We keep hearing from people who want to automate a coffee machine, a wall switch or a boiler button without opening it up. I want a small battery cube that you stick next to the button and that presses it for you with a little arm. It should start from a phone or a timer over 2.4 GHz radio, and also by hand at the device itself. No drilling, no wiring. It has to look clean from the front, top and sides, because it sits in plain view. Think mid-priced gadget: cost counts, but it mustn't feel like a toy. Plan on 200,000 a year.

It needs 12 mm of travel and a 10 N push at 17 mm/s, and up to 15 N for a stiff switch, but not much more or we'll break people's buttons. The buttons stand up to 8 mm proud of the surface we stick to, and some must be pushed 1 mm below flush. Keep the body within 40 mm each way including whatever it's stuck on with, with the arm no more than 15 mm out in front. Total under 45 g with the battery, so that it can hang on a switch plate.

It's for indoor use, IP30. The mechanism should last 15,000 presses. The user must be able to change the battery without tools, and it should be a type that shops sell. People will push and pull the arm by hand, so that mustn't wreck it. Every user should be able to set how far it presses, and it should know where its arm is after a battery change.

**Design reasoning**

**What the press asks for**

The working load is 10 N upwards on the tip, and 15 N at the limit. The arm reaches out in front of the cube, so every press also tries to tip the arm in its guide and peel the cube off its surface. A hand on the arm is the worst load on the gears. I take it as 50 N at the rack.

The arm must stop anywhere in 12 mm and know its place after a cell change, which calls for an absolute position sensor. The clean faces mean that the works go into the housing, and the cell is changed, from the back.

**A slide, not a lever**

A swinging lever is the simplest arm. With 20 mm of length it needs 10 N × 20 mm = 0.2 N m, and its tip wanders about 0.9 mm sideways over the stroke. A vertical slide on a rack pinion of 4 mm pitch radius needs 0.056 N m, friction included, and moves straight.

A lead screw would also move straight. But in line, a 15 mm motor, about 4 mm of coupling and thrust bearing, a 5 mm nut and 12 mm of stroke add up to 36 mm, all the height inside a 40 mm body. The rack lets the motor lie across the cube, so it wins.

**The cell sets the cube**

The motor draws about 0.3 A, far beyond a coin cell. AAA cells are 44.5 mm long and don't fit. A CR123A is 34.5 mm long; with contacts and walls it needs about 42 mm. A CR2, 15.6 by 27 mm and 11 g, gives 3 V and 0.8 Ah and allows a cube of 34.5 mm.

The cell lies low at the back, the motor lies above it, and the gears stand in a case on the right. The rack runs in the middle behind the front wall, so the push puts no side moment on the slider. The board, with a bought radio module, lies under the roof.

**Arm and guide**

Head, beam, slider and rack are one acetal moulding, so no joint between them carries the push. The tip stands 16.2 mm ahead of the rack's pitch line. Two flanges, 16.4 mm long, run in grooves with 0.1 mm of play on each face. At 10 N the tilt puts 10 × 16.2 / 16.4 = 9.9 N on each end. With a friction coefficient of 0.2 that costs about 4 N, so the rack must give 14 N. The flanges stay wholly inside their grooves at both ends of travel.

The slot is 15.8 mm high: a 3.2 mm beam, 12 mm of stroke and 0.3 mm at each end. The 15.2 mm head passes through it at assembly. Below the beam the slider's plate closes the slot from inside.

**Motor, gears and force**

The output needs 14 N × 4 mm = 0.056 N m. Five spur stages give 30/9 × (30/10)³ × 24/10 = 216:1. At an assumed 60 % efficiency the motor must give 56 / (216 × 0.6) = 0.43 mN m, against 1.5 mN m stalled. Behind about 1.3 ohm of cell, fuse and bridge it then turns at about 8,800 rpm, so the output makes 41 rpm and the arm 17 mm/s.

Unlimited, the stalled motor would take about 0.65 A and put over 35 N on the rack. A comparator therefore chops the current at 0.42 A, which leaves about 15 N at the tip.

The 50 N hand load decides the gear materials. At the output wheel it makes 50 × 4 / 4.8 = 42 N on a tooth, or, over width, module and form factor, 42 / (2.1 × 0.4 × 0.26) = 190 MPa at the root. The third gear's pinion sees about 110 MPa. Acetal yields at 65 MPa, so the third, last and output gears are 42CrMo4 steel, hardened. The first two compound gears see at most about 41 MPa and stay acetal, alike and cheap. With those margins I leave out a slip clutch.

The output shaft runs in three greased plain bores: one on each side of the rack pinion and one in the lid. The rack pinion is glass-filled nylon, pressed onto two flats.

**Knowing where the arm is**

End switches can't hold a chosen depth, and counting motor turns is lost with the cell. A hollow potentiometer on the output shaft reads the arm directly. The stroke turns it by 12 / 4 rad = 172°, within its 332°. Two timing pins set gear and rack at assembly, so that the shaft meets the sensor in mid-track. Only the rack's backlash lies between arm and sensor.

**Making 200,000 a year**

At this volume moulds pay for themselves. Shell, cover and tip are ABS, for their looks. The shell is cored from the back, and four slides form its outside, so the cube shows no draft; its side walls go from 1.5 mm at the front to 1.2 mm at the back. Frame, gear case and lid are nylon (PA6), which takes thread-forming screws and greased bearings. They are moulded, as are the arm, the acetal gears and the rack pinion.

The steel gears are metal injection moulded. On the third and last gears the pinion runs straight into the wheel and leaves a cutter no run-out, and the output gear gets its teeth, flats and D end in one shot. All three are sintered lying on the wheel's flat face, the output gear with its journal in a hole of the setter. The contacts are stamped from 0.15 mm phosphor bronze. The touch foam and the mounting tape are die cut. The board is 0.8 mm FR4, etched and reflow soldered.

Motor with its pinion, potentiometer, gear pins, plug and socket, ribbon, cell and screws are bought.

**Touch, board and leads**

A button on top would need an opening. Instead, an electrode on the board senses a finger through the roof, with conductive foam squeezed from 1.5 to 1.1 mm between them. A shallow ring marks the spot. A ramp inside the roof lets the shell slide on over the foam.

Seven leads run from one keyed plug: two to the cell, two to the motor and three to the sensor. Five lie in a clip of the frame, and none moves with the arm. A resettable fuse guards against a short, and a time-out of 1.5 s ends a blocked press.

**Putting it together and changing the cell**

The motor, pins, gears and lid go into the gear case. It is then laid lid down, and rack pinion, arm, frame and sensor follow from above, held by two screws. The leads are soldered, the board snaps on, and the open module is tested. The shell slides on from the front and takes two screws through the empty cell bay, so none shows. Tip, ribbon, cell, cover and tape finish it.

To change the cell, the user pulls the cover open at a notch with a fingernail, and rolls the cell out with the ribbon. The tape lies on the shell's floor only, so with room behind it the cube can stay stuck down.

**Check against the brief**

- Body: met, 34.5 by 34.5 by 35.5 mm with the tape, against 40 mm each way. The arm stands 11.9 mm out, of 15 mm allowed.
- Mass: met, 38 g with the cell, against 45 g. The 7 g between them are ample for the board's parts, which aren't in the model yet.
- Travel: met, 12 mm. The foot goes from 10 mm above the mounting surface to 2 mm below it, which covers 8 mm and 1 mm.
- Push of 10 N: to be tested. The calculation leaves 0.42 A against 0.3 A, but rests on 60 % gear efficiency.
- Limit of 15 N: to be tested; a freer gearbox will push harder, so the comparator must be set to each cube's measured push.
- Speed: to be tested on a fresh cell, missed on a worn one. 17 mm/s holds by calculation on a fresh cell, and a worn one will be slower, so a stronger motor is needed before release.
- IP30: missed. At the top end the arm closes the slot, but when it is lower, a 2.5 mm probe can enter above the beam. Before release the slot needs a flexible cover that follows the arm and keeps the probe out at any height. The raised arm leaves only 0.5 mm under the roof for it to bend away, so the body must also grow taller, within the 4.5 mm still free below 40 mm. Neither change is in the model yet: it still has the open slot and the lower body.
- 15,000 presses: to be tested. One loaded stroke takes 0.3 A × 0.7 s = 0.21 A s of the cell's 2,880, so this life needs more than one cell.
- Hand on the arm: gear teeth hold 50 N by calculation, at 190 of the steel's 1,100 MPa and 41 of the acetal's 65; the whole arm is to be tested. Above 30 mm/s it makes the motor generate over 3 V, and whether the board bears that has to be worked out.
- Cell change without tools: to be tested; I estimate 12 N at the notch. Shops sell the CR2.
- Adjustable depth and position after a cell change: to be tested with the firmware. The absolute sensor gives the place, with up to about 0.2 mm of backlash.
- Radio and start by hand: to be tested. The radio module isn't drawn yet; it needs a place on the board, with its aerial clear of cell and motor.
- Clean front, top and sides: met with the arm at its top end; when it is lower, the slot stands open above the beam, which its new cover must hide too. No screw shows, and the cover's joint lies in the rounding of the back edges.
- Cost: not costed; it takes quotes for 200,000 a year and a target price from the buyer. The three steel gears and the shell's four slides are where I spend.

One trade-off remains: there is no brake, so mainly friction holds the idle arm. The tape's hold is still open: its front edge sees 15/729 + 15 × 25.6/3,280 = 0.14 MPa at 15 N, so a grade rated for that must be chosen, and proved on real surfaces.

design.py (build123d, millimetres) builds the pieces and their assembly, and ends with product, the parts list, where each made piece names the folder of its shop programs. Its other words: bodies: what moves as one, the first standing still; joins: how the copies of a body hold; joints: a tree, each at 0 in the pose drawn; flexible: thin and springy; couples: gears, screws, belts and cables; cables: drawn only; order: each copy with the way it comes from, and how far; show: about six seconds of the product at work; stands: false if it is held, hung or bolted down; mounted: what a wall, door or bench holds; yearly: how many are made in a year; spec: the ratings, loads, sizes and flows of such a product; turn: leaves its place by turning; aside: pushed off its place meanwhile; drives: what moves each axis; tools: tool points with their payload. Part 1 of 2:

FILE: design.py
"""Cube button pusher: a cell, a radio board and a geared motor drive one sliding arm."""
import math

from build123d import *

# Housing pieces have their origin in the middle of the cube's bottom; pairs of numbers are (y, z).

DRAFT = 0.5  # degrees
TAPER = math.tan(math.radians(DRAFT))
PLAY = 0.1  # between housing pieces
LEAD_IN = 0.3
PLATE = 1.2  # inner walls
RIB = 1.0

# Shell
CUBE = 34.5
HALF = CUBE / 2
EDGE_R = 2.3
FRONT_WALL = 1.2
SIDE_WALL = 1.5  # at the front; the draft thins it to 1.2
FRONT = -HALF + FRONT_WALL
ROOM_R, ROOM_FLOOR_R = 0.8, 0.7
RING_D, RING_W, RING_DEPTH, RING_BLEND = 13.2, 1.6, 0.35, 0.6
SLOT_W, SLOT_R = 8.4, 0.6
RAIL_X, RAIL_L, RAIL_GAP = 13.0, 11.0, 0.15  # rails that keep the board down
# The roof's ramp for the touch foam: the rim passes 0.35 over the foam, which is then wedged down over 2 degrees
RAMP_W, RAMP_START, RAMP_KNEE, RAMP_RIM = 13.0, 7.0, (15.0, 33.45), (17.0, 33.9)
PAD, PAD_T, PAD_R = 27.0, 1.0, 2.0  # mounting tape

# Stroke
STROKE = 12.0
RISE = 3.3
OVERRUN = 0.3  # from the firmware's limits, which are set on test, to the slot's ends

# Arm and tip. Head, beam, slider and rack are one moulding; at the top end the head passes through the shell's slot.
ARM_W, ARM_TOP, BEAM_T = 7.0, 29.2, 3.2
ARM_FRONT, HEAD_D, HEAD_BOTTOM = -29.1, 7.0, 14.0
ARM_TOP_R, ARM_FRONT_R, ARM_EDGE_R, ARM_CROOK_R, ARM_ROOT_R = 1.4, 0.8, 0.5, 1.8, 0.5
RECESS, RECESS_W, RECESS_H, RECESS_R, RECESS_BLEND = (-25.1, 21.5), 3.6, 8.2, 1.2, 0.3
RECESS_DEPTH = 5.5
TIP_Y = ARM_FRONT + HEAD_D / 2
KEY_W, KEY_T, KEY_END = 4.6, 0.95, 3.3  # the tips' flat head
KEY_LIP = 0.8
KEY_GRIP, KEY_PLAY = 0.03, 0.15  # the head is snug across its width and free in height
CRUSH_BITE, CRUSH_W, CRUSH_RAMP, CRUSH_END = 0.1, 0.3, 1.0, 2.2  # two ribs, 0.2 tight, hold a head that moulds small
STEM_D, STEM_L, STEM_BLEND, FOOT_D, FOOT_T = 3.1, 6.7, 0.3, 6.2, 1.6

# The arm's slider and its greased guide. The plate keeps 0.3 off the front wall, and its lower end stays behind it
CHEEK_X = 4.6  # inner faces of frame and gear case
SLIDER_FACE, SLIDER_BOTTOM = FRONT + 0.3, 11.6
SLIDER_HALF = CHEEK_X - 0.15
DECK_BACK, WEB_T, RACK_FRONT = -12.0, 1.6, -11.3
FLANGE_Y, FLANGE_T, FLANGE_X, FLANGE_TOP = -14.75, 1.4, 6.0, 28.0
GUIDE_FRONT, GUIDE_BACK, GUIDE_X = FRONT + 0.15, -12.1, 7.2
GUIDE_BOTTOM, GUIDE_TOP = SIDE_WALL + PLAY, CUBE - SIDE_WALL - PLAY

# Gears, greased
PRESSURE_ANGLE = 20
BACKLASH = 0.08  # off each tooth, in modules
ROOT_FILLET = 0.38  # in modules
SHIFT = 0.3  # plus on the small pinions, minus on their wheels
FINE_M, LAST_M, RACK_M = 0.3, 0.4, 0.5
MOTOR_Z, PINION_Z, WHEEL_Z, OUTPUT_Z, RACK_PINION_Z, RACK_Z = 9, 10, 30, 24, 16, 11  # five stages, 216:1
RACK_PINION_R = RACK_M * RACK_PINION_Z / 2
RACK_W, TOOTH_LEAD_IN = 5.6, 0.4
RACK_HALF = RACK_W / 2 - PLAY  # the rack is narrower than its pinion
LAYER, WHEEL_W, LAST_WHEEL_W, OUTPUT_W, END_PLAY = 1.5, 1.25, 1.4, 2.2, 0.1
THIRD_L = 4.0  # longer than the acetal gears, so that it fits nowhere else
HUB_R, HUB_H = 1.1, 0.1  # the gears bear on each other by their hubs
WELL, RACK_WELL, WELL_D, WELL_DEPTH = (2.7, 0), (0, 2.4), 1.5, 0.35  # the gates lie sunk in wells, off all running faces
PIN_D, PIN_L = 1.0, 10.0  # ISO 8734
SHAFT_D, SHAFT_FLATS, JOURNAL_D, SENSOR_FLAT = 3.4, 2.4, 2.4, 1.9
RUN, PIN_RUN = 0.1, 0.04  # play of the shaft's bearings, and of the gears on their pins, whose bores come off ground core pins
SEAT_PRESS = 0.03  # the rack pinion sits tight on its flats
BITE_X, BITE_W, BITE_H = 0.5, 0.4, 0.17  # two ribs on the D end's flat sit 0.07 tight in the sensor's rotor
PIN_PRESS = 0.01  # it only centres the pins, which are captive between the case's floor and the lid or shell
MOTOR_PINION_W, PINION_PRESS = 1.8, 0.015


def beside(centre, distance, angle):
    return centre[0] + distance * math.cos(math.radians(angle)), centre[1] + distance * math.sin(math.radians(angle))


OUTPUT = (-5.4, 18.0)
PIN_2_WAY, PIN_1_WAY, MOTOR_WAY = 105, 0, -6  # from each axis to the next
PIN_2 = beside(OUTPUT, LAST_M * (OUTPUT_Z + PINION_Z) / 2, PIN_2_WAY)
PIN_1 = beside(PIN_2, FINE_M * (WHEEL_Z + PINION_Z) / 2, PIN_1_WAY)
MOTOR = beside(PIN_1, FINE_M * (WHEEL_Z + MOTOR_Z) / 2, MOTOR_WAY)
RACK_LINE = OUTPUT[0] - RACK_PINION_R
# Timing: two pins of the assembly nest stand through the lid into the output wheel, and through the case under the arm's flange.
# The shaft's flat then meets the sensor as delivered, in mid-track, and the stroke uses -47 to 125 of its +-166 degrees.
TIMING_D, WHEEL_TIMING = 1.1, (0, -3.0)
ARM_TIMING = (FLANGE_Y + FLANGE_T / 2, SLIDER_BOTTOM - TIMING_D / 2)

# Gear case and lid
CASE_FLOOR = CHEEK_X + PLATE
FIRST_LAYER = CASE_FLOOR + 0.15
CASE_RIM, LID_INSIDE, LID_TOP = 12.6, 14.35, 15.6
GEARS_END = LID_INSIDE - END_PLAY
GEAR_ROOM_R, PINION_ROOM_R, CASE_WALL = 5.35, 2.3, 1.05
PIN_BOSS_R, BEARING_WALL = 1.1, 1.1
BEARING_X = RACK_W / 2 + 0.15  # the bearings' ends beside the rack pinion
LID_SCREWS = [(-9.5, 10.7), (7.6, 28.3)]
POST_REACH, POST_PILOT = 6.55, 0.5
POSTS = [(OUTPUT[0], OUTPUT[1] + way * POST_REACH) for way in (-1, 1)]

# Thread-forming screws 1.7 x 6 and 1.7 x 8, each with about two diameters of full thread in its boss
SCREW_D, SCREW_L, POST_SCREW_L, SCREW_HEAD_D, SCREW_HEAD_H = 1.7, 6.0, 8.0, 3.2, 1.4
PILOT_D, CLEAR_D, BOSS_R = 1.3, 1.9, 1.8
FRAME_SCREW_X, FRAME_SCREW_Z = 10.0, 3.6

# Motor of size M20 and its position sensor
MOTOR_D, MOTOR_FLATS, MOTOR_L, MOTOR_NOSE_D, MOTOR_NOSE_L = 10.0, 8.0, 15.0, 4.0, 0.7
MOTOR_SHAFT_D, MOTOR_SHAFT_L, MOTOR_TAG_Y, MOTOR_TAG_L = 1.0, 3.3, 3.0, 1.8
COLLAR_L, MOTOR_PRESS = 3.0, 0.08  # the gear case's open collar springs onto the can
CLAW_W, CLAW_LIP, CLAW_END = 5.0, 0.9, CHEEK_X - MOTOR_L - 2 * PLAY
SENSOR_W, SENSOR_NOSE, SENSOR_T, SENSOR_ROTOR_D = 11.0, 6.5, 2.1, 5.0
SENSOR_PIN_Y, SENSOR_PIN_PITCH, SENSOR_PIN_L = 5.5, 2.5, 2.5
SENSOR_FACE = -CASE_FLOOR - SENSOR_T

# Cell CR2 (IEC CR15H270), its bay and contacts
CELL_D, CELL_L, CELL_CAN_L, CELL_POLE_D = 15.6, 27.0, 25.9, 5.6
CELL = (7.8, 9.4)
BAY_R, BAY_HALF, CRADLE_T = 8.1, 14.6, 1.15
CRADLE_END, CRADLE_TOP = 7.0, 18.2
CHANNEL_Y, CHANNEL_TOP = -7.4, 5.6  # the channel ahead of the cell takes the frame's screws
CHANNEL_FRONT = CHANNEL_Y - CRADLE_T
UPRIGHT_Y, FRAME_BACK, CHEEK_TOP = 10.8, 15.9, 29.0
WIRE_HOLE, WIRE_HOLE_D = (-2.6, 8.5), 1.6
CLIP_X, CLIP_BACK, CLIP_FLOOR, CLIP_GAP, CLIP_BARB = -11.6, 10.0, 18.7, 1.1, 0.6  # five leads lie side by side in the frame's clip
RIBBON_W, RIBBON_T, RIBBON_END, RIBBON_TAIL, RIBBON_BEND_R = 6.0, 0.1, 13.2, (15.4, 27.0), 2.0
CONTACT_T, CONTACT_W, CONTACT_BEND_R = 0.15, 7.0, 0.45
CONTACT_SHOULDER, CONTACT_BASE, CONTACT_FOOT = 0.6, 1.1, 0.8
# The cell spreads the end walls against the shell. The longest (27.0) then presses each bow in by 0.75, and the shortest (26.0) by 0.25.
# The bow's foot is free, and slides 0.3 along the wall. In a knock the cell's can lands on ribs, and the crest stays 0.5 off the wall.
CONTACT_RISE, CONTACT_PRESS = 1.9, 0.75  # the free bow's rise, and how far the longest cell presses it in
MINUS_STOP, PLUS_STOP = -13.8, 12.8  # the ribs' faces; they take the longest can of IEC CR15H270, and its pole passes between them
STOP_GAP, STOP_W, STOP_END = CONTACT_W + 2 * PLAY, 1.5, 13.0
TAG_W, TAG_L, TAG_NOSE, TAG_HOLE_D, TAG_HOLE_Y = 2.4, 3.8, 0.4, 0.9, -3.0
TAG_BARB, TAG_BARB_L, TAG_BARB_Y, SLIT_T = 0.2, 0.6, -0.7, 0.3

# Back cover
COVER_Y = FRAME_BACK + 0.05
SNAP_Z, SNAP_W, SNAP_ROOT_T, SNAP_T = 19.9, 2.8, 1.5, 0.9
SNAP_BARB, SNAP_RAMP, SNAP_POINT = 0.8, 1.05, 0.2
CATCH_Y, CATCH_TOP = 9.1, SNAP_Z + SNAP_W / 2  # the frame's ledges
FLARE, FLARE_L = 0.5, 1.4  # the frame's lead-in for the snap arms
TOE_X, TOE_W, TOE_FRONT, TOE_BACK, TOE_BOTTOM, TOE_PLAY = 10.0, 4.0, 13.8, 14.8, 0.4, 0.25  # toes hook into the shell's floor
PRY_W, PRY_Z, PRY_LAND = 6.4, 31.6, 0.5
SADDLE_X, SADDLE_IN, SADDLE_OUT, SADDLE_H, SADDLE_T = 7.0, 3.0, 6.0, 1.5, 1.2

# Board
BOARD_HALF, BOARD_FRONT, BOARD_BACK, BOARD_T, BOARD_R = 15.4, -11.5, 15.3, 0.8, 0.6
BOARD_Z = 31.25  # the face with the parts, which looks down
BOARD_GAP_W, BOARD_GAP_Y = 7.4, -8.2  # the rack rises through this gap, 1.0 clear at each side
NAIL_GAP_W, NAIL_GAP_Y = 7.2, 12.3  # room for a nail behind the cover's notch
BOARD_KEY_L, BOARD_HOOK = 2.0, 0.6
BOARD_KEY_Y = UPRIGHT_Y + BOARD_KEY_L / 2
TOUCH_D, FOAM_T = 12.0, 1.5  # the foam is squeezed to 1.1, by 27 %
WAYS, WAY_PITCH = 7, 1.0  # JST SH, BM07B-SRSS-TB and SHR-07V-S
SOCKET = (-9.1, 13.0)  # (x, y)
SOCKET_L, SOCKET_W, SOCKET_H, SOCKET_WALL, MATED_H = 9.0, 2.9, 4.25, 0.45, 6.3

LOW = (Align.CENTER, Align.CENTER, Align.MIN)


def side(x):
    """The sketch plane (y, z) at x; it looks to the right."""
    return Plane.YZ.offset(x)


def across(y):
    """The sketch plane (-x, z) at y; it looks to the back."""
    return Plane(origin=(0, y, 0), x_dir=(-1, 0, 0), z_dir=(0, 1, 0))


def span(u0, u1, v0, v1):
    """A rectangle's corners, for Polygon."""
    return [(u0, v0), (u1, v0), (u1, v1), (u0, v1)]


def drafted(section, amount, angle=DRAFT):
    """A sketch extruded with the moulds' draft, so that it shrinks on its way; its sides are true planes and cones."""
    solids = [Solid.extrude_taper(face, (0, 0, abs(amount)), angle) for face in section.sketch_local.faces()]
    return [section.workplanes[0].location * (solid if amount > 0 else solid.mirror(Plane.XY)) for solid in solids]


def wall_at(y):
    """The thickness of the shell's floor, roof and sides at y."""
    return SIDE_WALL - (y - FRONT) * TAPER


def rounded_cube():
    with BuildPart() as cube:
        Box(CUBE, CUBE, CUBE, align=LOW)
        fillet(cube.edges(), EDGE_R)
    return cube.part


def room_outline(y, play=0.0):
    """The shell's inside at y, less a play."""
    grown = SIDE_WALL - wall_at(y) - play
    with BuildSketch() as outline:
        with Locations((0, HALF)):
            RectangleRounded(CUBE - 2 * (SIDE_WALL - grown), CUBE - 2 * (SIDE_WALL - grown), ROOM_R + grown)
    return outline.sketch


def shell_room(play=0.0):
    with BuildSketch(across(HALF)) as section:
        add(room_outline(HALF, play))
    return drafted(section, FRONT - HALF)


def toe_windows():
    """The holes in the shell's floor that the cover hooks into."""
    with BuildPart() as windows:
        with BuildSketch():
            for x in (-TOE_X, TOE_X):
                Polygon(span(x - TOE_W / 2 - TOE_PLAY, x + TOE_W / 2 + TOE_PLAY, TOE_FRONT - TOE_PLAY, TOE_BACK + PLAY), align=None)
        extrude(amount=SIDE_WALL)
    return windows.part


def make_shell():
    slot_top, slot_bottom = ARM_TOP + RISE + OVERRUN, ARM_TOP - BEAM_T + RISE - STROKE - OVERRUN
    ring_r = (RING_W**2 / 4 + RING_DEPTH**2) / (2 * RING_DEPTH)
    with BuildPart() as shell:
        add(rounded_cube())
        add(shell_room(), mode=Mode.SUBTRACT)
        fillet(shell.faces().filter_by(Plane.XZ).sort_by(Axis.Y)[1].edges(), ROOM_FLOOR_R)
        with Locations((0, 0, CUBE + ring_r - RING_DEPTH)):  # touch ring
            Torus(RING_D / 2, ring_r, mode=Mode.SUBTRACT)
        fillet(shell.edges().filter_by(GeomType.CIRCLE).group_by(Axis.Z)[-1], RING_BLEND)
        with BuildSketch(side(0)):  # ramp for the touch foam
            Polygon((RAMP_START, GUIDE_TOP), (HALF, GUIDE_TOP), (HALF, RAMP_RIM[1]), RAMP_RIM, RAMP_KNEE,
                    (RAMP_START, CUBE - wall_at(RAMP_START)), align=None)
        extrude(amount=RAMP_W / 2, both=True, mode=Mode.SUBTRACT)
        add(toe_windows(), mode=Mode.SUBTRACT)
        with BuildSketch(across(-HALF)):  # the arm's slot
            with Locations((0, (slot_top + slot_bottom) / 2)):
                RectangleRounded(SLOT_W, slot_top - slot_bottom, SLOT_R)
        extrude(amount=FRONT_WALL + ROOM_FLOOR_R, mode=Mode.SUBTRACT)
        for x in (-FRAME_SCREW_X, FRAME_SCREW_X):  # screw bosses, tied to the floor
            with BuildSketch(across(FRONT), mode=Mode.PRIVATE) as section:
                with Locations((x, FRAME_SCREW_Z)):
                    Circle(BOSS_R)
                Polygon(span(x - BOSS_R, x + BOSS_R, SIDE_WALL - 0.5, FRAME_SCREW_Z), align=None)
            add(drafted(section, CHANNEL_FRONT - FRONT))
            with Locations(across(CHANNEL_FRONT).location * Pos(x, FRAME_SCREW_Z)):
                CounterSinkHole(PILOT_D / 2, PILOT_D / 2 + LEAD_IN, CHANNEL_FRONT - FRONT, 90)
        for x in (-RAIL_X, RAIL_X):
            with BuildSketch(across(FRONT), mode=Mode.PRIVATE) as section:
                Polygon(span(x - RIB / 2 - 0.05, x + RIB / 2 + 0.05, BOARD_Z + BOARD_T + RAIL_GAP, CUBE - 0.9), align=None)
            add(drafted(section, RAIL_L))
            chamfer(shell.edges().filter_by(Axis.X).sort_by_distance((-x, FRONT + RAIL_L, BOARD_Z + BOARD_T))[0], 0.5)
    return shell.part


def snap_outline():
    """The cover's right snap arm (x, y). It tapers, catches by 0.75 at a strain of 1.8 %, and comes off over 45 degrees.

    The two arms take about 8 mJ to free, or 12 N at the notch.
    """
    face, crest = BAY_HALF + CATCH_Y * TAPER - 0.05, CATCH_Y - SNAP_BARB
    return [(face - SNAP_ROOT_T, COVER_Y), (face - SNAP_T, crest - SNAP_RAMP), (face - SNAP_POINT, crest - SNAP_RAMP),
            (face + SNAP_BARB, crest), (face, CATCH_Y), (face, COVER_Y)]


def make_back_cover():
    """Its toes go into the shell's floor."""
    heel = wall_at(COVER_Y) + PLAY
    with BuildPart() as cover:
        with BuildSketch(across(COVER_Y)):
            add(room_outline(COVER_Y, PLAY))
        extrude(amount=HALF - COVER_Y)
        add(rounded_cube(), mode=Mode.INTERSECT)
        for x in (-TOE_X, TOE_X):  # toes
            with BuildSketch(side(x)):
                Polygon((COVER_Y, heel), (COVER_Y, heel + RIB), (TOE_FRONT, heel + RIB), (TOE_FRONT, TOE_BOTTOM),
                        (TOE_BACK - LEAD_IN, TOE_BOTTOM), (TOE_BACK, TOE_BOTTOM + LEAD_IN), (TOE_BACK, heel), align=None)
            extrude(amount=TOE_W / 2, both=True)
        with BuildSketch(side(0)):  # pry notch; a nail hooks behind its undercut ledge
            ledge = HALF - PRY_LAND
            Polygon((HALF, PRY_Z), (HALF, CUBE), (COVER_Y, CUBE), (COVER_Y, PRY_Z + COVER_Y - ledge), (ledge, PRY_Z), align=None)
        extrude(amount=PRY_W / 2, both=True, mode=Mode.SUBTRACT)
        for x in (-SADDLE_X, SADDLE_X):  # saddles for the cell
            with BuildSketch(side(x)):
                for way in (-1, 1):
                    Polygon(span(COVER_Y - SADDLE_H, COVER_Y, CELL[1] + way * SADDLE_IN, CELL[1] + way * SADDLE_OUT), align=None)
                with Locations(CELL):
                    Circle(BAY_R, mode=Mode.SUBTRACT)
            extrude(amount=SADDLE_T / 2, both=True)
        with BuildSketch(Plane.XY.offset(SNAP_Z)):
            Polygon(*snap_outline(), align=None)
            mirror(about=Plane.YZ)
        extrude(amount=SNAP_W / 2, both=True)
    return cover.part


def key_outline(width, end):
    """A tip's head or neck from above: round at the inner end, square at the outer."""
    with BuildSketch() as outline:
        Circle(width / 2)
        Polygon(span(0, end, -width / 2, width / 2), align=None)
    return outline.sketch


def right_edges(builder):
    return builder.faces().sort_by(Axis.X)[-1].edges()


def rack_outline():
    """The rack (y, z), with a gap level with the output shaft, and its tie to the slider's top."""
    pitch, slope = math.pi * RACK_M, math.tan(math.radians(PRESSURE_ANGLE))
    half, root = pitch / 4 - BACKLASH * RACK_M / 2, RACK_LINE - 1.25 * RACK_M
    first = OUTPUT[1] - 3.5 * pitch
    points = []
    for z in (first + k * pitch for k in range(RACK_Z)):
        for way, height in ((-1, -1.25), (-1, 1), (1, 1), (1, -1.25)):
            points.append((RACK_LINE + height * RACK_M, z + way * (half - height * RACK_M * slope)))
    with BuildSketch() as rack:
        Polygon((root, SLIDER_BOTTOM), *points, (root, ARM_TOP - PLAY), (FLANGE_Y, ARM_TOP - PLAY), (FLANGE_Y, FLANGE_TOP),
                (RACK_FRONT, FLANGE_TOP), (RACK_FRONT, SLIDER_BOTTOM), align=None)
        fillet(rack.vertices().filter_by_position(Axis.X, root - PLAY, root + PLAY).sort_by(Axis.Y)[1:-1], ROOT_FILLET * RACK_M)
    return rack.sketch


def make_arm():
    head_back, beam_bottom, flange_back = ARM_FRONT + HEAD_D, ARM_TOP - BEAM_T, FLANGE_Y + FLANGE_T
    lip_top, flare, tooth_tip = HEAD_BOTTOM + KEY_LIP, ARM_W / 2 * TAPER, RACK_LINE + RACK_M
    with BuildPart() as arm:
        with BuildSketch(side(0), mode=Mode.PRIVATE) as section:  # head and beam
            Polygon((FLANGE_Y, ARM_TOP), (ARM_FRONT, ARM_TOP), (ARM_FRONT, HEAD_BOTTOM), (head_back, HEAD_BOTTOM),
                    (head_back, beam_bottom), (FLANGE_Y, beam_bottom), align=None)
            fillet(section.vertices().sort_by_distance((head_back, beam_bottom, 0))[0], ARM_CROOK_R)
        add(drafted(section, ARM_W / 2))
        fillet(right_edges(arm).sort_by(Axis.Z)[-1], ARM_TOP_R)
        fillet(right_edges(arm).sort_by(Axis.Y)[0], ARM_FRONT_R)
        fillet(right_edges(arm).filter_by(GeomType.LINE).sort_by_distance((ARM_W / 2, head_back, RECESS[1]))[0], ARM_EDGE_R)
        with BuildSketch(side(0), mode=Mode.PRIVATE) as section:  # the slider: a plate that closes the slot, and its deck
            Polygon((SLIDER_FACE, SLIDER_BOTTOM), (flange_back + PLAY, SLIDER_BOTTOM), (flange_back + PLAY, ARM_TOP - PLATE),
                    (DECK_BACK, ARM_TOP - PLATE), (DECK_BACK, ARM_TOP + RIB), (SLIDER_FACE, ARM_TOP + RIB), align=None)
        add(drafted(section, SLIDER_HALF))
        root = arm.faces().filter_by(GeomType.PLANE).sort_by_distance((ARM_W / 4, SLIDER_FACE, RECESS[1]))[0].edges()
        root = root.filter_by_position(Axis.X, PLAY, ARM_W / 2 + PLAY).filter_by_position(Axis.Z, beam_bottom - PLAY, ARM_TOP + PLAY)
        fillet(root, ARM_ROOT_R)
        split(bisect_by=Plane((0, 0, ARM_TOP + PLAY / 2), z_dir=(TAPER, 0, 1)), keep=Keep.BOTTOM)  # deck and beam are flush
        with BuildSketch(Plane.XY.offset(SLIDER_BOTTOM)) as plan:  # flange and web
            Polygon(span(0, FLANGE_X, FLANGE_Y, flange_back), align=None)
            chamfer(plan.vertices().group_by(Axis.X)[-1], 0.2)
            Polygon(span(0, WEB_T / 2, flange_back, RACK_FRONT), align=None)
        extrude(amount=FLANGE_TOP - SLIDER_BOTTOM)
        with BuildSketch(side(0)):  # rack
            add(rack_outline())
        extrude(amount=RACK_HALF)
        with BuildSketch():  # the teeth's ends lead into mesh
            Polygon((RACK_HALF, tooth_tip), (RACK_HALF - TOOTH_LEAD_IN, tooth_tip), (RACK_HALF, RACK_LINE), align=None)
        extrude(amount=ARM_TOP, mode=Mode.SUBTRACT)
        mirror(about=Plane.YZ)
        with BuildSketch(side(ARM_W / 2), mode=Mode.PRIVATE) as section:
            with Locations(RECESS):
                RectangleRounded(RECESS_W, RECESS_H, RECESS_R)
        add(drafted(section, -RECESS_DEPTH), mode=Mode.SUBTRACT)
        fillet(arm.faces().filter_by(Plane.YZ).sort_by_distance((ARM_W / 2, *RECESS))[0].inner_wires()[0].edges(), RECESS_BLEND)
        for width, bottom, top in ((KEY_W, lip_top, lip_top + KEY_T + KEY_PLAY),  # T-groove for the tips
                                   (STEM_D + KEY_PLAY, HEAD_BOTTOM - PLAY, lip_top + PLAY)):
            with BuildSketch(side(ARM_W / 2), mode=Mode.PRIVATE) as section:
                Polygon(span(TIP_Y - width / 2 - flare, TIP_Y + width / 2 + flare, bottom - flare, top + flare), align=None)
            add(drafted(section, -ARM_W / 2), mode=Mode.SUBTRACT)
            with Locations((0, TIP_Y, bottom)):
                Cylinder(width / 2, top - bottom, arc_size=180, rotation=(0, 0, 90), align=(Align.CENTER, Align.MIN, Align.MIN),
                         mode=Mode.SUBTRACT)
    return arm.part


def make_tip():
    """The origin lies on the stem's axis, level with the arm's underside."""
    with BuildPart() as tip:
        with BuildSketch(Plane.XY.offset(-STEM_L)):
            Circle(FOOT_D / 2)
        extrude(amount=-FOOT_T)
        fillet(tip.edges().filter_by(GeomType.CIRCLE), 0.2)
        with BuildSketch():
            Circle(STEM_D / 2)
        extrude(amount=-STEM_L)
        fillet(tip.edges().sort_by_distance((STEM_D / 2, 0, -STEM_L)).filter_by(GeomType.CIRCLE)[0], STEM_BLEND)
        extrude(key_outline(STEM_D, KEY_END), amount=KEY_LIP + KEY_PLAY)
        with BuildSketch(Plane.XY.offset(KEY_LIP + KEY_PLAY)):
            add(key_outline(KEY_W + KEY_GRIP, KEY_END))
        extrude(amount=KEY_T)
        flank, crest = KEY_W / 2, KEY_W / 2 + CRUSH_BITE
        with BuildSketch(Plane.XY.offset(KEY_LIP + KEY_PLAY + KEY_T / 2)):  # crush ribs, each with a ramp
            Polygon((0, flank), (0, -flank), (CRUSH_RAMP, -crest), (CRUSH_END, -crest), (CRUSH_END, crest), (CRUSH_RAMP, crest), align=None)
        extrude(amount=CRUSH_W / 2, both=True)
    return tip.part


def gear_outline(module, teeth, shift=0.0):
    """Involute teeth with rounded roots, each flank an arc; one tooth points along +x."""
    angle = math.radians(PRESSURE_ANGLE)
    pitch_r = module * teeth / 2
    base_r, tip_r, root_r = pitch_r * math.cos(angle), pitch_r + module * (1 + shift), pitch_r - module * (1.25 - shift)
    start_r = max(base_r, root_r)
    thickness = module * (math.pi / 2 + 2 * shift * math.tan(angle) - BACKLASH)

    def flank(radius, way):
        roll = math.acos(min(base_r / radius, 1))
        half = thickness / (2 * pitch_r) + math.tan(angle) - angle - math.tan(roll) + roll
        return beside((0, 0), radius, way * math.degrees(half))

    with BuildSketch() as tooth:
        with BuildLine():
            for way in (-1, 1):
                ThreePointArc(*(flank(r, way) for r in (start_r, (2 * start_r + tip_r) / 3, tip_r)))
            ThreePointArc(flank(tip_r, -1), (tip_r, 0), flank(tip_r, 1))
            Polyline(flank(start_r, -1), (0, 0), flank(start_r, 1))
        make_face()
    with BuildSketch() as outline:
        Circle(root_r)
        with PolarLocations(0, teeth):
            add(tooth.sketch)
        fillet([v for v in outline.vertices() if math.hypot(v.X, v.Y) < root_r + 0.001], ROOT_FILLET * module)
    return outline.sketch


def compound_gear(wheel_w, pinion_m, length):
    with BuildPart() as gear:
        extrude(gear_outline(FINE_M, WHEEL_Z, -SHIFT), amount=wheel_w)
        extrude(gear_outline(pinion_m, PINION_Z, SHIFT), amount=length - HUB_H)
        Cylinder(HUB_R, length, align=LOW)
        with BuildSketch():  # the gate's well
            with Locations(WELL):
                Circle(WELL_D / 2)
        extrude(amount=WELL_DEPTH, mode=Mode.SUBTRACT)
        Hole((PIN_D + PIN_RUN) / 2)
        chamfer(gear.edges().group_by(Axis.Z)[0].sort_by_distance((0, 0, 0))[0], 0.15)
    return gear.part


def make_acetal_gear():  # stages 1 and 2
    return compound_gear(WHEEL_W, FINE_M, 2 * LAYER - END_PLAY)


def make_third_gear():  # stage 3
    return compound_gear(WHEEL_W, FINE_M, THIRD_L)


def make_last_gear():  # stage 4
    return compound_gear(LAST_WHEEL_W, LAST_M, GEARS_END - FIRST_LAYER - 3 * LAYER)


def keyed_outline(play=0.0):
    """The output shaft's seat with two flats."""
    with BuildSketch() as outline:
        Circle((SHAFT_D + play) / 2)
        Rectangle(2 * SHAFT_D, SHAFT_FLATS + play, mode=Mode.INTERSECT)
    return outline.sketch


def sensor_outline(play=0.0):
    """The output shaft's D end."""
    with BuildSketch() as outline:
        Circle((JOURNAL_D + play) / 2)
        Polygon(span(-JOURNAL_D, JOURNAL_D, -JOURNAL_D, SENSOR_FLAT - JOURNAL_D / 2 + play / 2), align=None, mode=Mode.INTERSECT)
    return outline.sketch


def make_output_gear():  # z runs along the shaft from the cube's middle
    seat, wheel, flat = RACK_W / 2, GEARS_END - OUTPUT_W, SENSOR_FLAT - JOURNAL_D / 2
    with BuildPart() as gear:
        with BuildSketch(Plane.XY.offset(wheel)):
            add(gear_outline(LAST_M, OUTPUT_Z, -SHIFT))
            with Locations(WHEEL_TIMING):
                Circle(TIMING_D / 2, mode=Mode.SUBTRACT)
        extrude(amount=OUTPUT_W)
        with BuildSketch(Plane.XZ):  # shaft and journals
            Polygon((0, -CHEEK_X), (JOURNAL_D / 2, -CHEEK_X), (JOURNAL_D / 2, -seat), (0, -seat), align=None)
            Polygon((0, seat), (SHAFT_D / 2, seat), (SHAFT_D / 2, CASE_FLOOR), (SHAFT_D / 2 + (wheel - CASE_FLOOR) * TAPER, wheel),
                    (JOURNAL_D / 2, wheel), (JOURNAL_D / 2, LID_TOP - LEAD_IN - PLAY), (JOURNAL_D / 2 - LEAD_IN, LID_TOP - PLAY),
                    (0, LID_TOP - PLAY), align=None)
        revolve(axis=Axis.Z)
        extrude(keyed_outline(), amount=seat, both=True)
        with BuildSketch(Plane.XY.offset(-CHEEK_X)):
            add(sensor_outline())
        extrude(amount=SENSOR_FACE + CHEEK_X - LEAD_IN)
        chamfer(gear.faces().sort_by(Axis.Z)[0].edges(), LEAD_IN)
        for x in (-BITE_X, BITE_X):  # ribs, each with a ramp
            with BuildSketch(side(x)):
                Polygon((flat, SENSOR_FACE), (flat + BITE_H, SENSOR_FACE + 2 * LEAD_IN), (flat + BITE_H, -CHEEK_X), (flat, -CHEEK_X), align=None)
            extrude(amount=BITE_W / 2, both=True)
    return gear.part


def make_rack_pinion():  # it is pressed against the shaft's shoulder
    tip_r = RACK_PINION_R + RACK_M
    with BuildPart() as pinion:
        extrude(gear_outline(RACK_M, RACK_PINION_Z), amount=RACK_W / 2, both=True)
        extrude(keyed_outline(-SEAT_PRESS), amount=RACK_W / 2, both=True, mode=Mode.SUBTRACT)
        chamfer(pinion.faces().sort_by(Axis.Z)[-1].inner_wires()[0].edges(), LEAD_IN)
        with BuildSketch(Plane.XZ):  # the teeth's ends lead into mesh
            Polygon((RACK_PINION_R, -RACK_W / 2), (tip_r + RACK_M, -RACK_W / 2), (tip_r + RACK_M, 2 * TOOTH_LEAD_IN - RACK_W / 2),
                    align=None)
        revolve(axis=Axis.Z, mode=Mode.SUBTRACT)
        with Locations((*RACK_WELL, RACK_W / 2)):  # the gate's well
            Hole(WELL_D / 2, WELL_DEPTH)
    return pinion.part


def motor_outline(play=0.0):
    with BuildSketch() as outline:
        Circle(MOTOR_D / 2 + play)
        Rectangle(2 * MOTOR_D, MOTOR_FLATS + 2 * play, mode=Mode.INTERSECT)
    return outline.sketch


def guide_outline():
    """The thick front rail of a cheek (y, z)."""
    with BuildSketch() as outline:
        Polygon(span(GUIDE_FRONT, GUIDE_BACK, GUIDE_BOTTOM, GUIDE_TOP), align=None)
        chamfer(outline.vertices().group_by(Axis.X)[0], 2 * LEAD_IN)
    return outline.sketch


def groove(way):
    """The slider's right (1) or left (-1) groove with its lead-in; its ends lie past the slot's, so the arm meets its slot first."""
    bottom, top = SLIDER_BOTTOM + RISE - STROKE - OVERRUN - PLAY, FLANGE_TOP + RISE + OVERRUN + PLAY
    with BuildPart() as room:
        with BuildSketch(side(way * CHEEK_X)):
            Polygon(span(FLANGE_Y - PLAY, FLANGE_Y + FLANGE_T + PLAY, bottom, top), align=None)
        extrude(amount=way * (FLANGE_X + PLAY - CHEEK_X))
        with BuildSketch(side(way * CHEEK_X), mode=Mode.PRIVATE) as mouth:
            Polygon(span(FLANGE_Y - PLAY - LEAD_IN, FLANGE_Y + FLANGE_T + PLAY + LEAD_IN, bottom - LEAD_IN, top + LEAD_IN), align=None)
        add(drafted(mouth, way * LEAD_IN, 45))
    return room.part


def cradle_outline(play=0.0):
    """The outside of the cell's cradle and the channel ahead of it (y, z)."""
    with BuildSketch() as outline:
        with Locations(CELL):
            Circle(BAY_R + CRADLE_T + play)
        Polygon(span(CHANNEL_FRONT - play, CELL[0], -1, CHANNEL_TOP + CRADLE_T + play), align=None)
        Polygon(span(-HALF, CELL[0], 0, CUBE), align=None, mode=Mode.INTERSECT)
    return outline.sketch


def between_walls():
    """The room between the frame's end walls, which open to the back with the draft."""
    with BuildPart() as room:
        with BuildSketch(Plane.XY.offset(-2)):
            Polygon(*[(way * (BAY_HALF + y * TAPER), y) for way, y in ((-1, -HALF), (1, -HALF), (1, CUBE), (-1, CUBE))], align=None)
        extrude(amount=CUBE + 2)
    return room.part


def cell_stops():
    """Ribs along both end walls, above and below the contacts, with a lead-in at the back."""
    with BuildPart() as stops:
        with BuildSketch(across(CHANNEL_Y), mode=Mode.PRIVATE) as section:
            with Locations(*[(0, CELL[1] + way * (STOP_GAP + STOP_W) / 2) for way in (-1, 1)]):
                Rectangle(CUBE, STOP_W)
        add(drafted(section, FRAME_BACK - CHANNEL_Y))
        with BuildSketch():  # the can's room
            minus, plus = ([(x + way * (y - CELL[0]) * TAPER, y) for y in (-HALF, STOP_END)] + [(way * (BAY_HALF + 2 * PLAY), FRAME_BACK)]
                           for way, x in ((-1, MINUS_STOP), (1, PLUS_STOP)))
            Polygon(*plus, *reversed(minus), align=None)
        extrude(amount=CUBE, mode=Mode.SUBTRACT)
    return stops.part


def bay_room():
    """The cell's bay, the screw channel and the room between the uprights; it opens to the back."""
    with BuildPart() as room:
        with BuildSketch(side(0)):
            with Locations(CELL):
                Circle(BAY_R)
            Polygon((CHANNEL_FRONT - 1, -2), (CUBE, -2), (CUBE, CUBE), (UPRIGHT_Y, CUBE), (UPRIGHT_Y, CLIP_FLOOR),
                    (CRADLE_END, CLIP_FLOOR), (CRADLE_END, CHANNEL_TOP + (CRADLE_END - CHANNEL_Y) * TAPER * 1.2),
                    (CHANNEL_Y, CHANNEL_TOP), (CHANNEL_Y, GUIDE_BOTTOM), (CHANNEL_FRONT - 1, GUIDE_BOTTOM), align=None)
        extrude(amount=HALF, both=True)
        with BuildSketch(across(CHANNEL_Y)):  # screw holes
            with Locations((-FRAME_SCREW_X, FRAME_SCREW_Z), (FRAME_SCREW_X, FRAME_SCREW_Z)):
                Circle(CLEAR_D / 2)
        extrude(amount=-CRADLE_T - PLAY)
        with BuildSketch(across(0)):  # slits for the contacts' tags
            with Locations((-BAY_HALF, CELL[1]), (BAY_HALF, CELL[1])):
                Rectangle(2 * SLIT_T, TAG_W + PLAY)
        extrude(amount=CELL[0] - BAY_R - CRADLE_T - PLAY)
        add(between_walls(), mode=Mode.INTERSECT)
        add(cell_stops(), mode=Mode.SUBTRACT)
        with BuildSketch(Plane.XY.offset(CRADLE_TOP)):  # lead-in for the cover's snap arms
            wall = BAY_HALF + (FRAME_BACK - FLARE_L) * TAPER
            Polygon((-wall, FRAME_BACK - FLARE_L), (wall, FRAME_BACK - FLARE_L), (wall + FLARE, FRAME_BACK), (wall + FLARE, CUBE),
                    (-wall - FLARE, CUBE), (-wall - FLARE, FRAME_BACK), align=None)
        extrude(amount=CUBE - CRADLE_TOP)
    return room.part


def catch_room():
    """The room between the ledges that the cover catches on."""
    with BuildPart() as room:
        with BuildSketch(side(0)):
            Polygon(span(CATCH_Y, FRAME_BACK, CRADLE_TOP, CATCH_TOP), align=None)
        extrude(amount=HALF, both=True)
        add(between_walls(), mode=Mode.INTERSECT)
    return room.part


def contact_place(way):
    """Where the right (1) or left (-1) contact lies against its end wall."""
    return Pos(way * BAY_HALF, 0, CELL[1]) * Rot(0, 0, -way * DRAFT) * Rot(0, -way * 90, 0)


def motor_pocket():
    with BuildSketch(side(-CHEEK_X)) as section:
        with Locations(MOTOR):
            add(motor_outline(PLAY))
    return drafted(section, CLAW_END + CHEEK_X)


def motor_lead_in(x, way, play):
    """The chamfer at the mouth of a seat for the motor, which lies that way from x."""
    with BuildSketch(side(x)) as mouth:
        with Locations(MOTOR):
            add(motor_outline(play + LEAD_IN))
    return drafted(mouth, way * (LEAD_IN + PLAY), 45)


def make_frame():
    claw_r = MOTOR_D / 2 + PLAY + RIB
    with BuildPart() as frame:
        for x in (-HALF, HALF):  # cradle, drafted both ways from the cheek
            with BuildSketch(side(-CHEEK_X), mode=Mode.PRIVATE) as section:
                add(cradle_outline())
            add(drafted(section, x + CHEEK_X))
        with BuildSketch(side(0)):  # end walls, ledges, uprights and the board's keys
            Polygon(span(CATCH_Y, FRAME_BACK, CRADLE_TOP, CATCH_TOP), align=None)
            Polygon(span(CRADLE_END, FRAME_BACK, 0.5, CRADLE_TOP), align=None)
            Polygon(span(UPRIGHT_Y, FRAME_BACK, CRADLE_TOP, BOARD_Z), align=None)
            Polygon(span(UPRIGHT_Y, UPRIGHT_Y + BOARD_KEY_L, BOARD_Z, CUBE), align=None)
        extrude(amount=HALF, both=True)
        add(shell_room(PLAY), mode=Mode.INTERSECT)
        add(catch_room(), mode=Mode.SUBTRACT)
        with BuildSketch(side(-CHEEK_X)):  # cheek
            Polygon((GUIDE_BACK, GUIDE_BOTTOM), (CRADLE_END, GUIDE_BOTTOM), (CRADLE_END, CHEEK_TOP), (GUIDE_BACK, CHEEK_TOP), align=None)
            with Locations(MOTOR):
                add(motor_outline(RIB + PLAY / 2))
        extrude(amount=-PLATE)
        add(bay_room(), mode=Mode.SUBTRACT)
        with BuildSketch(across(UPRIGHT_Y)):  # hooks on the keys snap over the board
            key, over = BAY_HALF + BOARD_KEY_Y * TAPER, BOARD_Z + BOARD_T + PLAY / 2
            Polygon((key + PLAY, over), (key + PLAY, over + RIB), (key - BOARD_HOOK, over + LEAD_IN), (key - BOARD_HOOK, over), align=None)
            mirror(about=Plane.YZ)
        extrude(amount=BOARD_KEY_L)
        with BuildSketch(side(-CHEEK_X)):  # the leads' clip: its back, a shelf over the cell, and a barbed finger
            Polygon(span(CRADLE_END, CLIP_BACK, CLIP_FLOOR, MOTOR[1]), align=None)
        extrude(amount=-PLATE)
        with BuildSketch(side(-CHEEK_X)):
            Polygon(span(CRADLE_END, CLIP_BACK, CELL[1] + BAY_R, CLIP_FLOOR), align=None)
        extrude(amount=CLIP_X + CHEEK_X)
        with BuildSketch(across(CLIP_BACK)):
            under = CLIP_FLOOR + CLIP_GAP
            Polygon((CASE_FLOOR, under), (-CLIP_X - RIB, under), (-CLIP_X - RIB, under - CLIP_BARB), (-CLIP_X, under),
                    (-CLIP_X, under + RIB), (CASE_FLOOR, under + RIB), align=None)
        extrude(amount=CATCH_Y - CLIP_BACK)
        with BuildSketch(side(-CHEEK_X)):
            add(guide_outline())
        extrude(amount=CHEEK_X - GUIDE_X)
        add(groove(-1), mode=Mode.SUBTRACT)
        with BuildSketch(side(-CASE_FLOOR), mode=Mode.PRIVATE) as section:  # claws round the motor's back
            with Locations(MOTOR):
                Circle(claw_r - PLAY / 2)
                Rectangle(2 * claw_r, CLAW_W, mode=Mode.INTERSECT)
        add(drafted(section, CLAW_END - RIB + CASE_FLOOR))
        add(motor_pocket() + motor_lead_in(-CHEEK_X, -1, PLAY), mode=Mode.SUBTRACT)
        with BuildSketch(side(CLAW_END)):
            with Locations(MOTOR):
                Circle(MOTOR_D / 2 - CLAW_LIP)
        extrude(amount=-RIB, mode=Mode.SUBTRACT)
        with BuildSketch(side(-CASE_FLOOR)):  # screw pads, which also key the sensor
            with Locations(*POSTS):
                Rectangle(2 * (CLEAR_D / 2 + RIB), 2 * (CLEAR_D / 2 + RIB))
            with Locations(OUTPUT):
                Rectangle(SENSOR_W, SENSOR_W + PLAY, mode=Mode.SUBTRACT)
                Rectangle(CLEAR_D, 2 * POST_REACH, mode=Mode.SUBTRACT)
        extrude(amount=-SENSOR_T)
        with BuildSketch(side(-CHEEK_X)):  # bearing
            with Locations(OUTPUT):
                Circle((JOURNAL_D + RUN) / 2 + BEARING_WALL)
        extrude(amount=CHEEK_X - BEARING_X)
        with Locations(side(-BEARING_X).location * Pos(OUTPUT)):
            CounterSinkHole((JOURNAL_D + RUN) / 2, (JOURNAL_D + RUN) / 2 + 0.2, CASE_FLOOR - BEARING_X, 90)
        with Locations(*[side(-CHEEK_X).location * Pos(post) for post in POSTS]):
            CounterBoreHole(CLEAR_D / 2, BOSS_R - 0.03, POST_PILOT, PLATE + SENSOR_T)
        with BuildSketch(side(-CHEEK_X)):  # way for the plus lead
            with Locations(WIRE_HOLE):
                Circle(WIRE_HOLE_D / 2)
        extrude(amount=-PLATE, mode=Mode.SUBTRACT)
    return frame.part


def gear_room_outline(wall=0.0):
    """The room round the wheels (y, z), grown by a wall."""
    with BuildSketch() as outline:
        Polygon(OUTPUT, PIN_1, PIN_2, align=None)
        offset(amount=GEAR_ROOM_R + wall)
        with Locations(MOTOR):
            Circle(PINION_ROOM_R + wall)
    return outline.sketch


def ears_outline(tie):
    """The lid screws' bosses (y, z), each tied to the gear room's wall."""
    with BuildSketch() as outline:
        for screw, hub in zip(LID_SCREWS, (OUTPUT, MOTOR)):
            with Locations(screw):
                Circle(BOSS_R)
            SlotCenterPoint(((screw[0] + hub[0]) / 2, (screw[1] + hub[1]) / 2), screw, tie)
    return outline.sketch

def make_gear_case():
    second_pin = LID_TOP - PIN_L
    with BuildPart() as case:
        with BuildSketch(side(CHEEK_X)):  # cheek; the board rests on its top edge
            Polygon((GUIDE_BACK, GUIDE_BOTTOM), (CHANNEL_FRONT - PLAY, GUIDE_BOTTOM), (CHANNEL_FRONT - PLAY, CHANNEL_TOP + CRADLE_T + PLAY),
                    (-TAG_L - 2 * PLAY, CHANNEL_TOP + CRADLE_T + PLAY), (-TAG_L - 2 * PLAY, CELL[1] + TAG_W / 2 + 2 * PLAY),
                    (CRADLE_END, CELL[1] + TAG_W / 2 + 2 * PLAY), (CRADLE_END, CLIP_FLOOR), (CATCH_Y - PLAY, CLIP_FLOOR),
                    (CATCH_Y - PLAY, CATCH_TOP + PLAY), (UPRIGHT_Y - RIB, MOTOR[1]), (UPRIGHT_Y - RIB, BOARD_Z),
                    (GUIDE_BACK, BOARD_Z), align=None)
            add(cradle_outline(PLAY / 4), mode=Mode.SUBTRACT)
        extrude(amount=PLATE)
        with BuildSketch(side(CHEEK_X)):
            add(guide_outline())
        extrude(amount=GUIDE_X - CHEEK_X)
        for outline in (gear_room_outline(CASE_WALL), *ears_outline(PLATE).faces()):
            with BuildSketch(side(CASE_FLOOR), mode=Mode.PRIVATE) as section:
                add(outline)
            add(drafted(section, CASE_RIM - CASE_FLOOR))
        with BuildSketch(side(CASE_RIM), mode=Mode.PRIVATE) as section:
            add(gear_room_outline())
        add(drafted(section, CASE_FLOOR - CASE_RIM), mode=Mode.SUBTRACT)
        add(groove(1), mode=Mode.SUBTRACT)
        with Locations(side(GUIDE_X).location * Pos(ARM_TIMING)):
            Hole(TIMING_D / 2, GUIDE_X - FLANGE_X)
        for pin, top in ((PIN_1, FIRST_LAYER - END_PLAY / 2), (PIN_2, FIRST_LAYER + LAYER - END_PLAY / 2)):  # thrust bosses
            with BuildSketch(side(CASE_FLOOR)):
                with Locations(pin):
                    Circle(PIN_BOSS_R)
            extrude(amount=top - CASE_FLOOR)
        with BuildSketch(side(CHEEK_X)):  # the floor of the first pin's seat
            with Locations(PIN_1):
                Circle(PIN_D / 2 + PLATE)
        extrude(amount=-PLATE)
        with BuildSketch(side(CHEEK_X)):  # the motor's collar, open to the back
            with Locations(MOTOR):
                add(motor_outline(RIB))
                Polygon((0, 0), (MOTOR_D, -MOTOR_D), (MOTOR_D, MOTOR_D), align=None, mode=Mode.SUBTRACT)
        extrude(amount=-COLLAR_L)
        with BuildSketch(side(CHEEK_X)):
            with Locations(MOTOR):
                add(motor_outline(-MOTOR_PRESS / 2))
        extrude(amount=-COLLAR_L, mode=Mode.SUBTRACT)
        add(motor_lead_in(CHEEK_X - COLLAR_L, 1, -MOTOR_PRESS / 2), mode=Mode.SUBTRACT)
        with BuildSketch(side(CHEEK_X), mode=Mode.PRIVATE) as section:  # posts
            with Locations(*POSTS):
                Circle(BOSS_R)
        add(drafted(section, -2 * CHEEK_X - POST_PILOT))
        chamfer(case.edges().group_by(Axis.X)[0], 0.2)
        with BuildSketch(side(-CHEEK_X - POST_PILOT)):
            with Locations(*POSTS):
                Circle(PILOT_D / 2)
        extrude(amount=2 * CHEEK_X, mode=Mode.SUBTRACT)
        with BuildSketch(side(CHEEK_X)):  # bearing
            with Locations(OUTPUT):
                Circle((SHAFT_D + RUN) / 2 + BEARING_WALL)
        extrude(amount=BEARING_X - CHEEK_X)
        with Locations(side(CASE_FLOOR).location * Pos(OUTPUT)):
            CounterSinkHole((SHAFT_D + RUN) / 2, (SHAFT_D + RUN) / 2 + LEAD_IN, CASE_FLOOR - BEARING_X, 90)
        with Locations(side(CASE_FLOOR).location * Pos(MOTOR)):
            Hole((MOTOR_NOSE_D + PIN_RUN) / 2, PLATE)
        with Locations(*[side(CASE_RIM).location * Pos(screw) for screw in LID_SCREWS]):
            CounterSinkHole(PILOT_D / 2, PILOT_D / 2 + LEAD_IN, SCREW_L, 90)
        for pin, floor in ((PIN_1, CHEEK_X), (PIN_2, second_pin)):  # the pins are pressed in
            with BuildSketch(side(floor)):
                with Locations(pin):
                    Circle((PIN_D - PIN_PRESS) / 2)
            extrude(amount=2 * LAYER, mode=Mode.SUBTRACT)
    return case.part


def make_gear_lid():  # the two pins locate it
    with BuildPart() as lid:
        with BuildSketch(side(CASE_RIM), mode=Mode.PRIVATE) as section:
            add(gear_room_outline(CASE_WALL - 0.05))
        add(drafted(section, LID_TOP - CASE_RIM))
        with BuildSketch(side(CASE_RIM)):
            add(ears_outline(2 * BOSS_R - 0.4))
        extrude(amount=PLATE)
        with BuildSketch(side(CASE_RIM)):
            add(gear_room_outline())
        extrude(amount=LID_INSIDE - CASE_RIM, mode=Mode.SUBTRACT)
        thrust = FIRST_LAYER + 2 * LAYER + THIRD_L + END_PLAY
        with BuildSketch(side(LID_INSIDE)):  # boss over the third gear
            with Locations(PIN_1):
                Circle(PIN_D / 2 + RIB)
        extrude(amount=thrust - LID_INSIDE)
        for centre, d, start, end in ((PIN_1, PIN_D + 0.03, thrust, CHEEK_X + PIN_L + PLAY), (PIN_2, PIN_D + 0.03, LID_INSIDE, LID_TOP),
                                      (OUTPUT, JOURNAL_D + RUN, LID_INSIDE, LID_TOP)):
            with Locations(side(start).location * Pos(centre) * Rot(180, 0, 0)):
                CounterSinkHole(d / 2, d / 2 + 0.2, end - start, 90)
        with Locations(*[side(CASE_RIM + PLATE).location * Pos(screw) for screw in LID_SCREWS]):
            Hole(CLEAR_D / 2, PLATE)
        with Locations(side(LID_TOP).location * Pos(OUTPUT) * Pos(WHEEL_TIMING)):
            Hole(TIMING_D / 2, LID_TOP - LID_INSIDE)
    return lid.part


def tag_flank():
    """The right edge of a contact's solder tag, from its nose over the barb to the shoulder."""
    half = TAG_W / 2
    return [(half - LEAD_IN, -TAG_L), (half, TAG_NOSE - TAG_L), (half, TAG_BARB_Y - TAG_BARB_L), (half + TAG_BARB, TAG_BARB_Y),
            (half, TAG_BARB_Y), (half, CONTACT_SHOULDER)]


def bow_corners(press):
    """A contact's middle line (y, z) from the tag to the foot, pressed in by so much. The free bow's crest lies on the cell's axis."""
    leg, rise = math.hypot(CELL[0] - CONTACT_BASE, CONTACT_RISE), CONTACT_RISE - press
    run = math.sqrt(leg**2 - rise**2)
    heel = CONTACT_BASE + 2 * run
    corners = [(-TAG_L, 0), (CONTACT_BASE, 0), (CONTACT_BASE + run, rise), (heel, 0), (heel + CONTACT_FOOT, 0)]
    return [(y, z + CONTACT_T / 2) for y, z in corners]


def make_contact():
    """It bears on the end wall (z = 0) at both ends."""
    with BuildPart() as contact:
        with BuildSketch(Plane.YZ):
            with BuildLine():
                FilletPolyline(*bow_corners(CONTACT_PRESS), radius=CONTACT_BEND_R + CONTACT_T / 2)
            trace(line_width=CONTACT_T)
        extrude(amount=CONTACT_W / 2, both=True)
        with BuildSketch():  # the solder tag, whose barbs bite into the frame's slit
            Polygon(span(-CONTACT_W, CONTACT_W, -TAG_L, CONTACT_SHOULDER), align=None)
            Polygon(*tag_flank(), *[(-x, y) for x, y in reversed(tag_flank())], align=None, mode=Mode.SUBTRACT)
            with Locations((0, TAG_HOLE_Y)):
                Circle(TAG_HOLE_D / 2)
        extrude(amount=CONTACT_T, mode=Mode.SUBTRACT)
    return contact.part


def board_outline():
    with BuildSketch() as outline:
        Polygon(span(-BOARD_HALF, BOARD_HALF, BOARD_FRONT, BOARD_BACK), align=None)
        Polygon(span(-BOARD_GAP_W / 2, BOARD_GAP_W / 2, BOARD_FRONT - 1, BOARD_GAP_Y), align=None, mode=Mode.SUBTRACT)
        Polygon(span(-NAIL_GAP_W / 2, NAIL_GAP_W / 2, NAIL_GAP_Y, BOARD_BACK + 1), align=None, mode=Mode.SUBTRACT)
        fillet(outline.vertices(), BOARD_R)
        with Locations(*[(way * (BAY_HALF + BOARD_KEY_L), BOARD_KEY_Y) for way in (-1, 1)]):
            RectangleRounded(2 * BOARD_KEY_L + PLAY, BOARD_KEY_L + 2 * PLAY, 0.5, mode=Mode.SUBTRACT)
    return outline.sketch


def make_board():
    with BuildPart() as board:
        extrude(board_outline(), amount=BOARD_T)
    return board.part


def make_touch_foam():
    with BuildPart() as foam:
        Cylinder(TOUCH_D / 2, FOAM_T, align=LOW)
    return foam.part


def make_mounting_pad():
    with BuildPart() as pad:
        with BuildSketch():
            RectangleRounded(PAD, PAD, PAD_R)
        extrude(amount=PAD_T)
    return pad.part




def make_motor():
    """The front face lies on z = 0."""
    with BuildPart() as motor:
        extrude(motor_outline(), amount=-MOTOR_L)
        chamfer(motor.faces().filter_by(Plane.XY).edges(), LEAD_IN)
        Cylinder(MOTOR_NOSE_D / 2, MOTOR_NOSE_L, align=LOW)
        with Locations((0, 0, -MOTOR_L - MOTOR_NOSE_L)):
            Cylinder(MOTOR_NOSE_D / 2 - 0.3, MOTOR_NOSE_L, align=LOW)
        with Locations(*[(way * MOTOR_TAG_Y, 0, -MOTOR_L - MOTOR_TAG_L) for way in (-1, 1)]):
            Box(0.3, 1.2, MOTOR_TAG_L, align=LOW)
        with Locations((0, 0, 1 - MOTOR_L)):
            Cylinder(MOTOR_SHAFT_D / 2 + 0.02, MOTOR_L, align=LOW, mode=Mode.SUBTRACT)
    return motor.part


def make_motor_shaft():
    with BuildPart() as shaft:
        with Locations((0, 0, 1 - MOTOR_L + 0.05)):
            Cylinder(MOTOR_SHAFT_D / 2, MOTOR_L - 1.05 + MOTOR_SHAFT_L, align=LOW)
        chamfer(shaft.edges().group_by(Axis.Z)[-1], 0.1)
    return shaft.part


def make_motor_pinion():
    with BuildPart() as pinion:
        extrude(gear_outline(FINE_M, MOTOR_Z, SHIFT), amount=MOTOR_PINION_W)
        Hole((MOTOR_SHAFT_D - PINION_PRESS) / 2)
        chamfer(pinion.faces().sort_by(Axis.Z)[0].inner_wires()[0].edges(), 0.05)
    return pinion.part


def make_sensor():
    """Its outer face lies on z = 0."""
    with BuildPart() as sensor:
        with BuildSketch():
            Circle(SENSOR_W / 2)
            Polygon(span(-SENSOR_NOSE, 0, -SENSOR_W / 2, SENSOR_W / 2), align=None)
        extrude(amount=SENSOR_T)
        Hole(SENSOR_ROTOR_D / 2 + 0.03)
        with BuildSketch():
            with Locations(*[(-SENSOR_PIN_Y, k * SENSOR_PIN_PITCH) for k in (-1, 0, 1)]):
                Rectangle(0.3, 0.8)
        extrude(amount=-SENSOR_PIN_L)
    return sensor.part


def make_sensor_rotor():
    with BuildPart() as rotor:
        Cylinder(SENSOR_ROTOR_D / 2, SENSOR_T - PLAY, align=LOW)
        extrude(sensor_outline(RUN), amount=SENSOR_T, mode=Mode.SUBTRACT)
    return rotor.part


def make_socket():
    with BuildPart() as socket:
        Box(SOCKET_L, SOCKET_W, SOCKET_H, align=LOW)
        with Locations((0, 0, RIB)):
            Box(SOCKET_L - 2 * SOCKET_WALL, SOCKET_W - 2 * SOCKET_WALL, SOCKET_H, align=LOW, mode=Mode.SUBTRACT)
        with Locations(*[(way * (SOCKET_L / 2 - SOCKET_WALL - 0.2), SOCKET_W / 2 - SOCKET_WALL - 0.3, RIB) for way in (-1, 1)]):  # keys
            Box(0.4, 0.6, SOCKET_H - RIB, align=LOW)
    return socket.part


def make_plug():
    """It has the socket's origin."""
    with BuildPart() as plug:
        with BuildSketch(Plane.XY.offset(RIB)):
            Rectangle(SOCKET_L - 2 * SOCKET_WALL + 0.02, SOCKET_W - 2 * SOCKET_WALL + 0.02)
            with Locations(*[(way * (SOCKET_L / 2 - SOCKET_WALL), SOCKET_W / 2 - SOCKET_WALL) for way in (-1, 1)]):
                Rectangle(0.9, 1.3, mode=Mode.SUBTRACT)
        extrude(amount=SOCKET_H - RIB + PLAY)
        with Locations((0, 0, SOCKET_H + PLAY)):
            Box(SOCKET_L, SOCKET_W - PLAY, MATED_H - SOCKET_H - PLAY, align=LOW)
    return plug.part


def make_cell():
    """The minus pole lies on z = 0."""
    with BuildPart() as cell:
        Cylinder(CELL_D / 2, CELL_CAN_L, align=LOW)
        fillet(cell.edges().filter_by(GeomType.CIRCLE), 0.7)
        Cylinder(CELL_POLE_D / 2, CELL_L, align=LOW)
        fillet(cell.edges().group_by(Axis.Z)[-1], 0.15)
    return cell.part


def make_ribbon():
    """One end sticks to the shell's floor. It runs round the cell's front, and a pull on its tail rolls the cell out."""
    bottom, top = wall_at(CELL[0]) + RIBBON_T / 2, CELL[1] + CELL_D / 2 + RIBBON_T
    with BuildPart() as ribbon:
        with BuildSketch(Plane.YZ):
            with BuildLine():
                Line((RIBBON_END, bottom), (CELL[0], bottom))
                TangentArc((CELL[0], bottom), (CELL[0], top), tangent=(-1, 0))
                FilletPolyline((CELL[0], top), (RIBBON_TAIL[0], top), RIBBON_TAIL, radius=RIBBON_BEND_R)
            trace(line_width=RIBBON_T)
        extrude(amount=RIBBON_W / 2, both=True)
    return ribbon.part


def make_gear_pin():
    with BuildPart() as pin:
        Cylinder(PIN_D / 2, PIN_L, align=LOW)
        chamfer(pin.edges().filter_by(GeomType.CIRCLE), 0.1)
    return pin.part


def tapping_screw(length):
    with BuildPart() as screw:
        with BuildSketch(Plane.XZ):
            Polygon((0, -length), (0.15, -length), (SCREW_D / 2, 0.8 * SCREW_D - length), (SCREW_D / 2, 0), (SCREW_HEAD_D / 2, 0),
                    (SCREW_HEAD_D / 2, 0.8), (1.1, SCREW_HEAD_H), (0, SCREW_HEAD_H), align=None)
        revolve(axis=Axis.Z)
        with BuildSketch(Plane.XY.offset(SCREW_HEAD_H)):  # cross recess
            Rectangle(1.7, 0.4)
            Rectangle(0.4, 1.7)
        extrude(amount=-0.8, mode=Mode.SUBTRACT)
    return screw.part


def make_screw():
    return tapping_screw(SCREW_L)


def make_post_screw():
    return tapping_screw(POST_SCREW_L)


# Places

LIFT = Pos(0, 0, PAD_T)  # the cube stands on its pad


def on_axis(centre, x, turn=0.0):
    """The place of a piece whose z runs to the right, through centre."""
    return LIFT * side(x).location * Pos(centre) * Rot(0, 0, turn)


def meshed(turn, teeth, other_teeth, way):
    """The turn at which a gear meshes with one that stands at turn; way leads from that one to this."""
    return way + 180 + (180 - (turn - way) * teeth) / other_teeth


TURN_4 = meshed(0, OUTPUT_Z, PINION_Z, PIN_2_WAY)
TURN_3 = meshed(TURN_4, WHEEL_Z, PINION_Z, PIN_1_WAY)
TURN_2 = meshed(TURN_3, WHEEL_Z, PINION_Z, PIN_1_WAY + 180)
TURN_1 = meshed(TURN_2, WHEEL_Z, PINION_Z, PIN_1_WAY)
TURN_MOTOR = meshed(TURN_1, WHEEL_Z, MOTOR_Z, MOTOR_WAY)
SOCKET_PLACE = LIFT * Pos(*SOCKET, BOARD_Z) * Rot(0, 180, 0)


def point(x, y, z):
    """A point of the cube in the product's frame."""
    return [x, y, z + PAD_T]
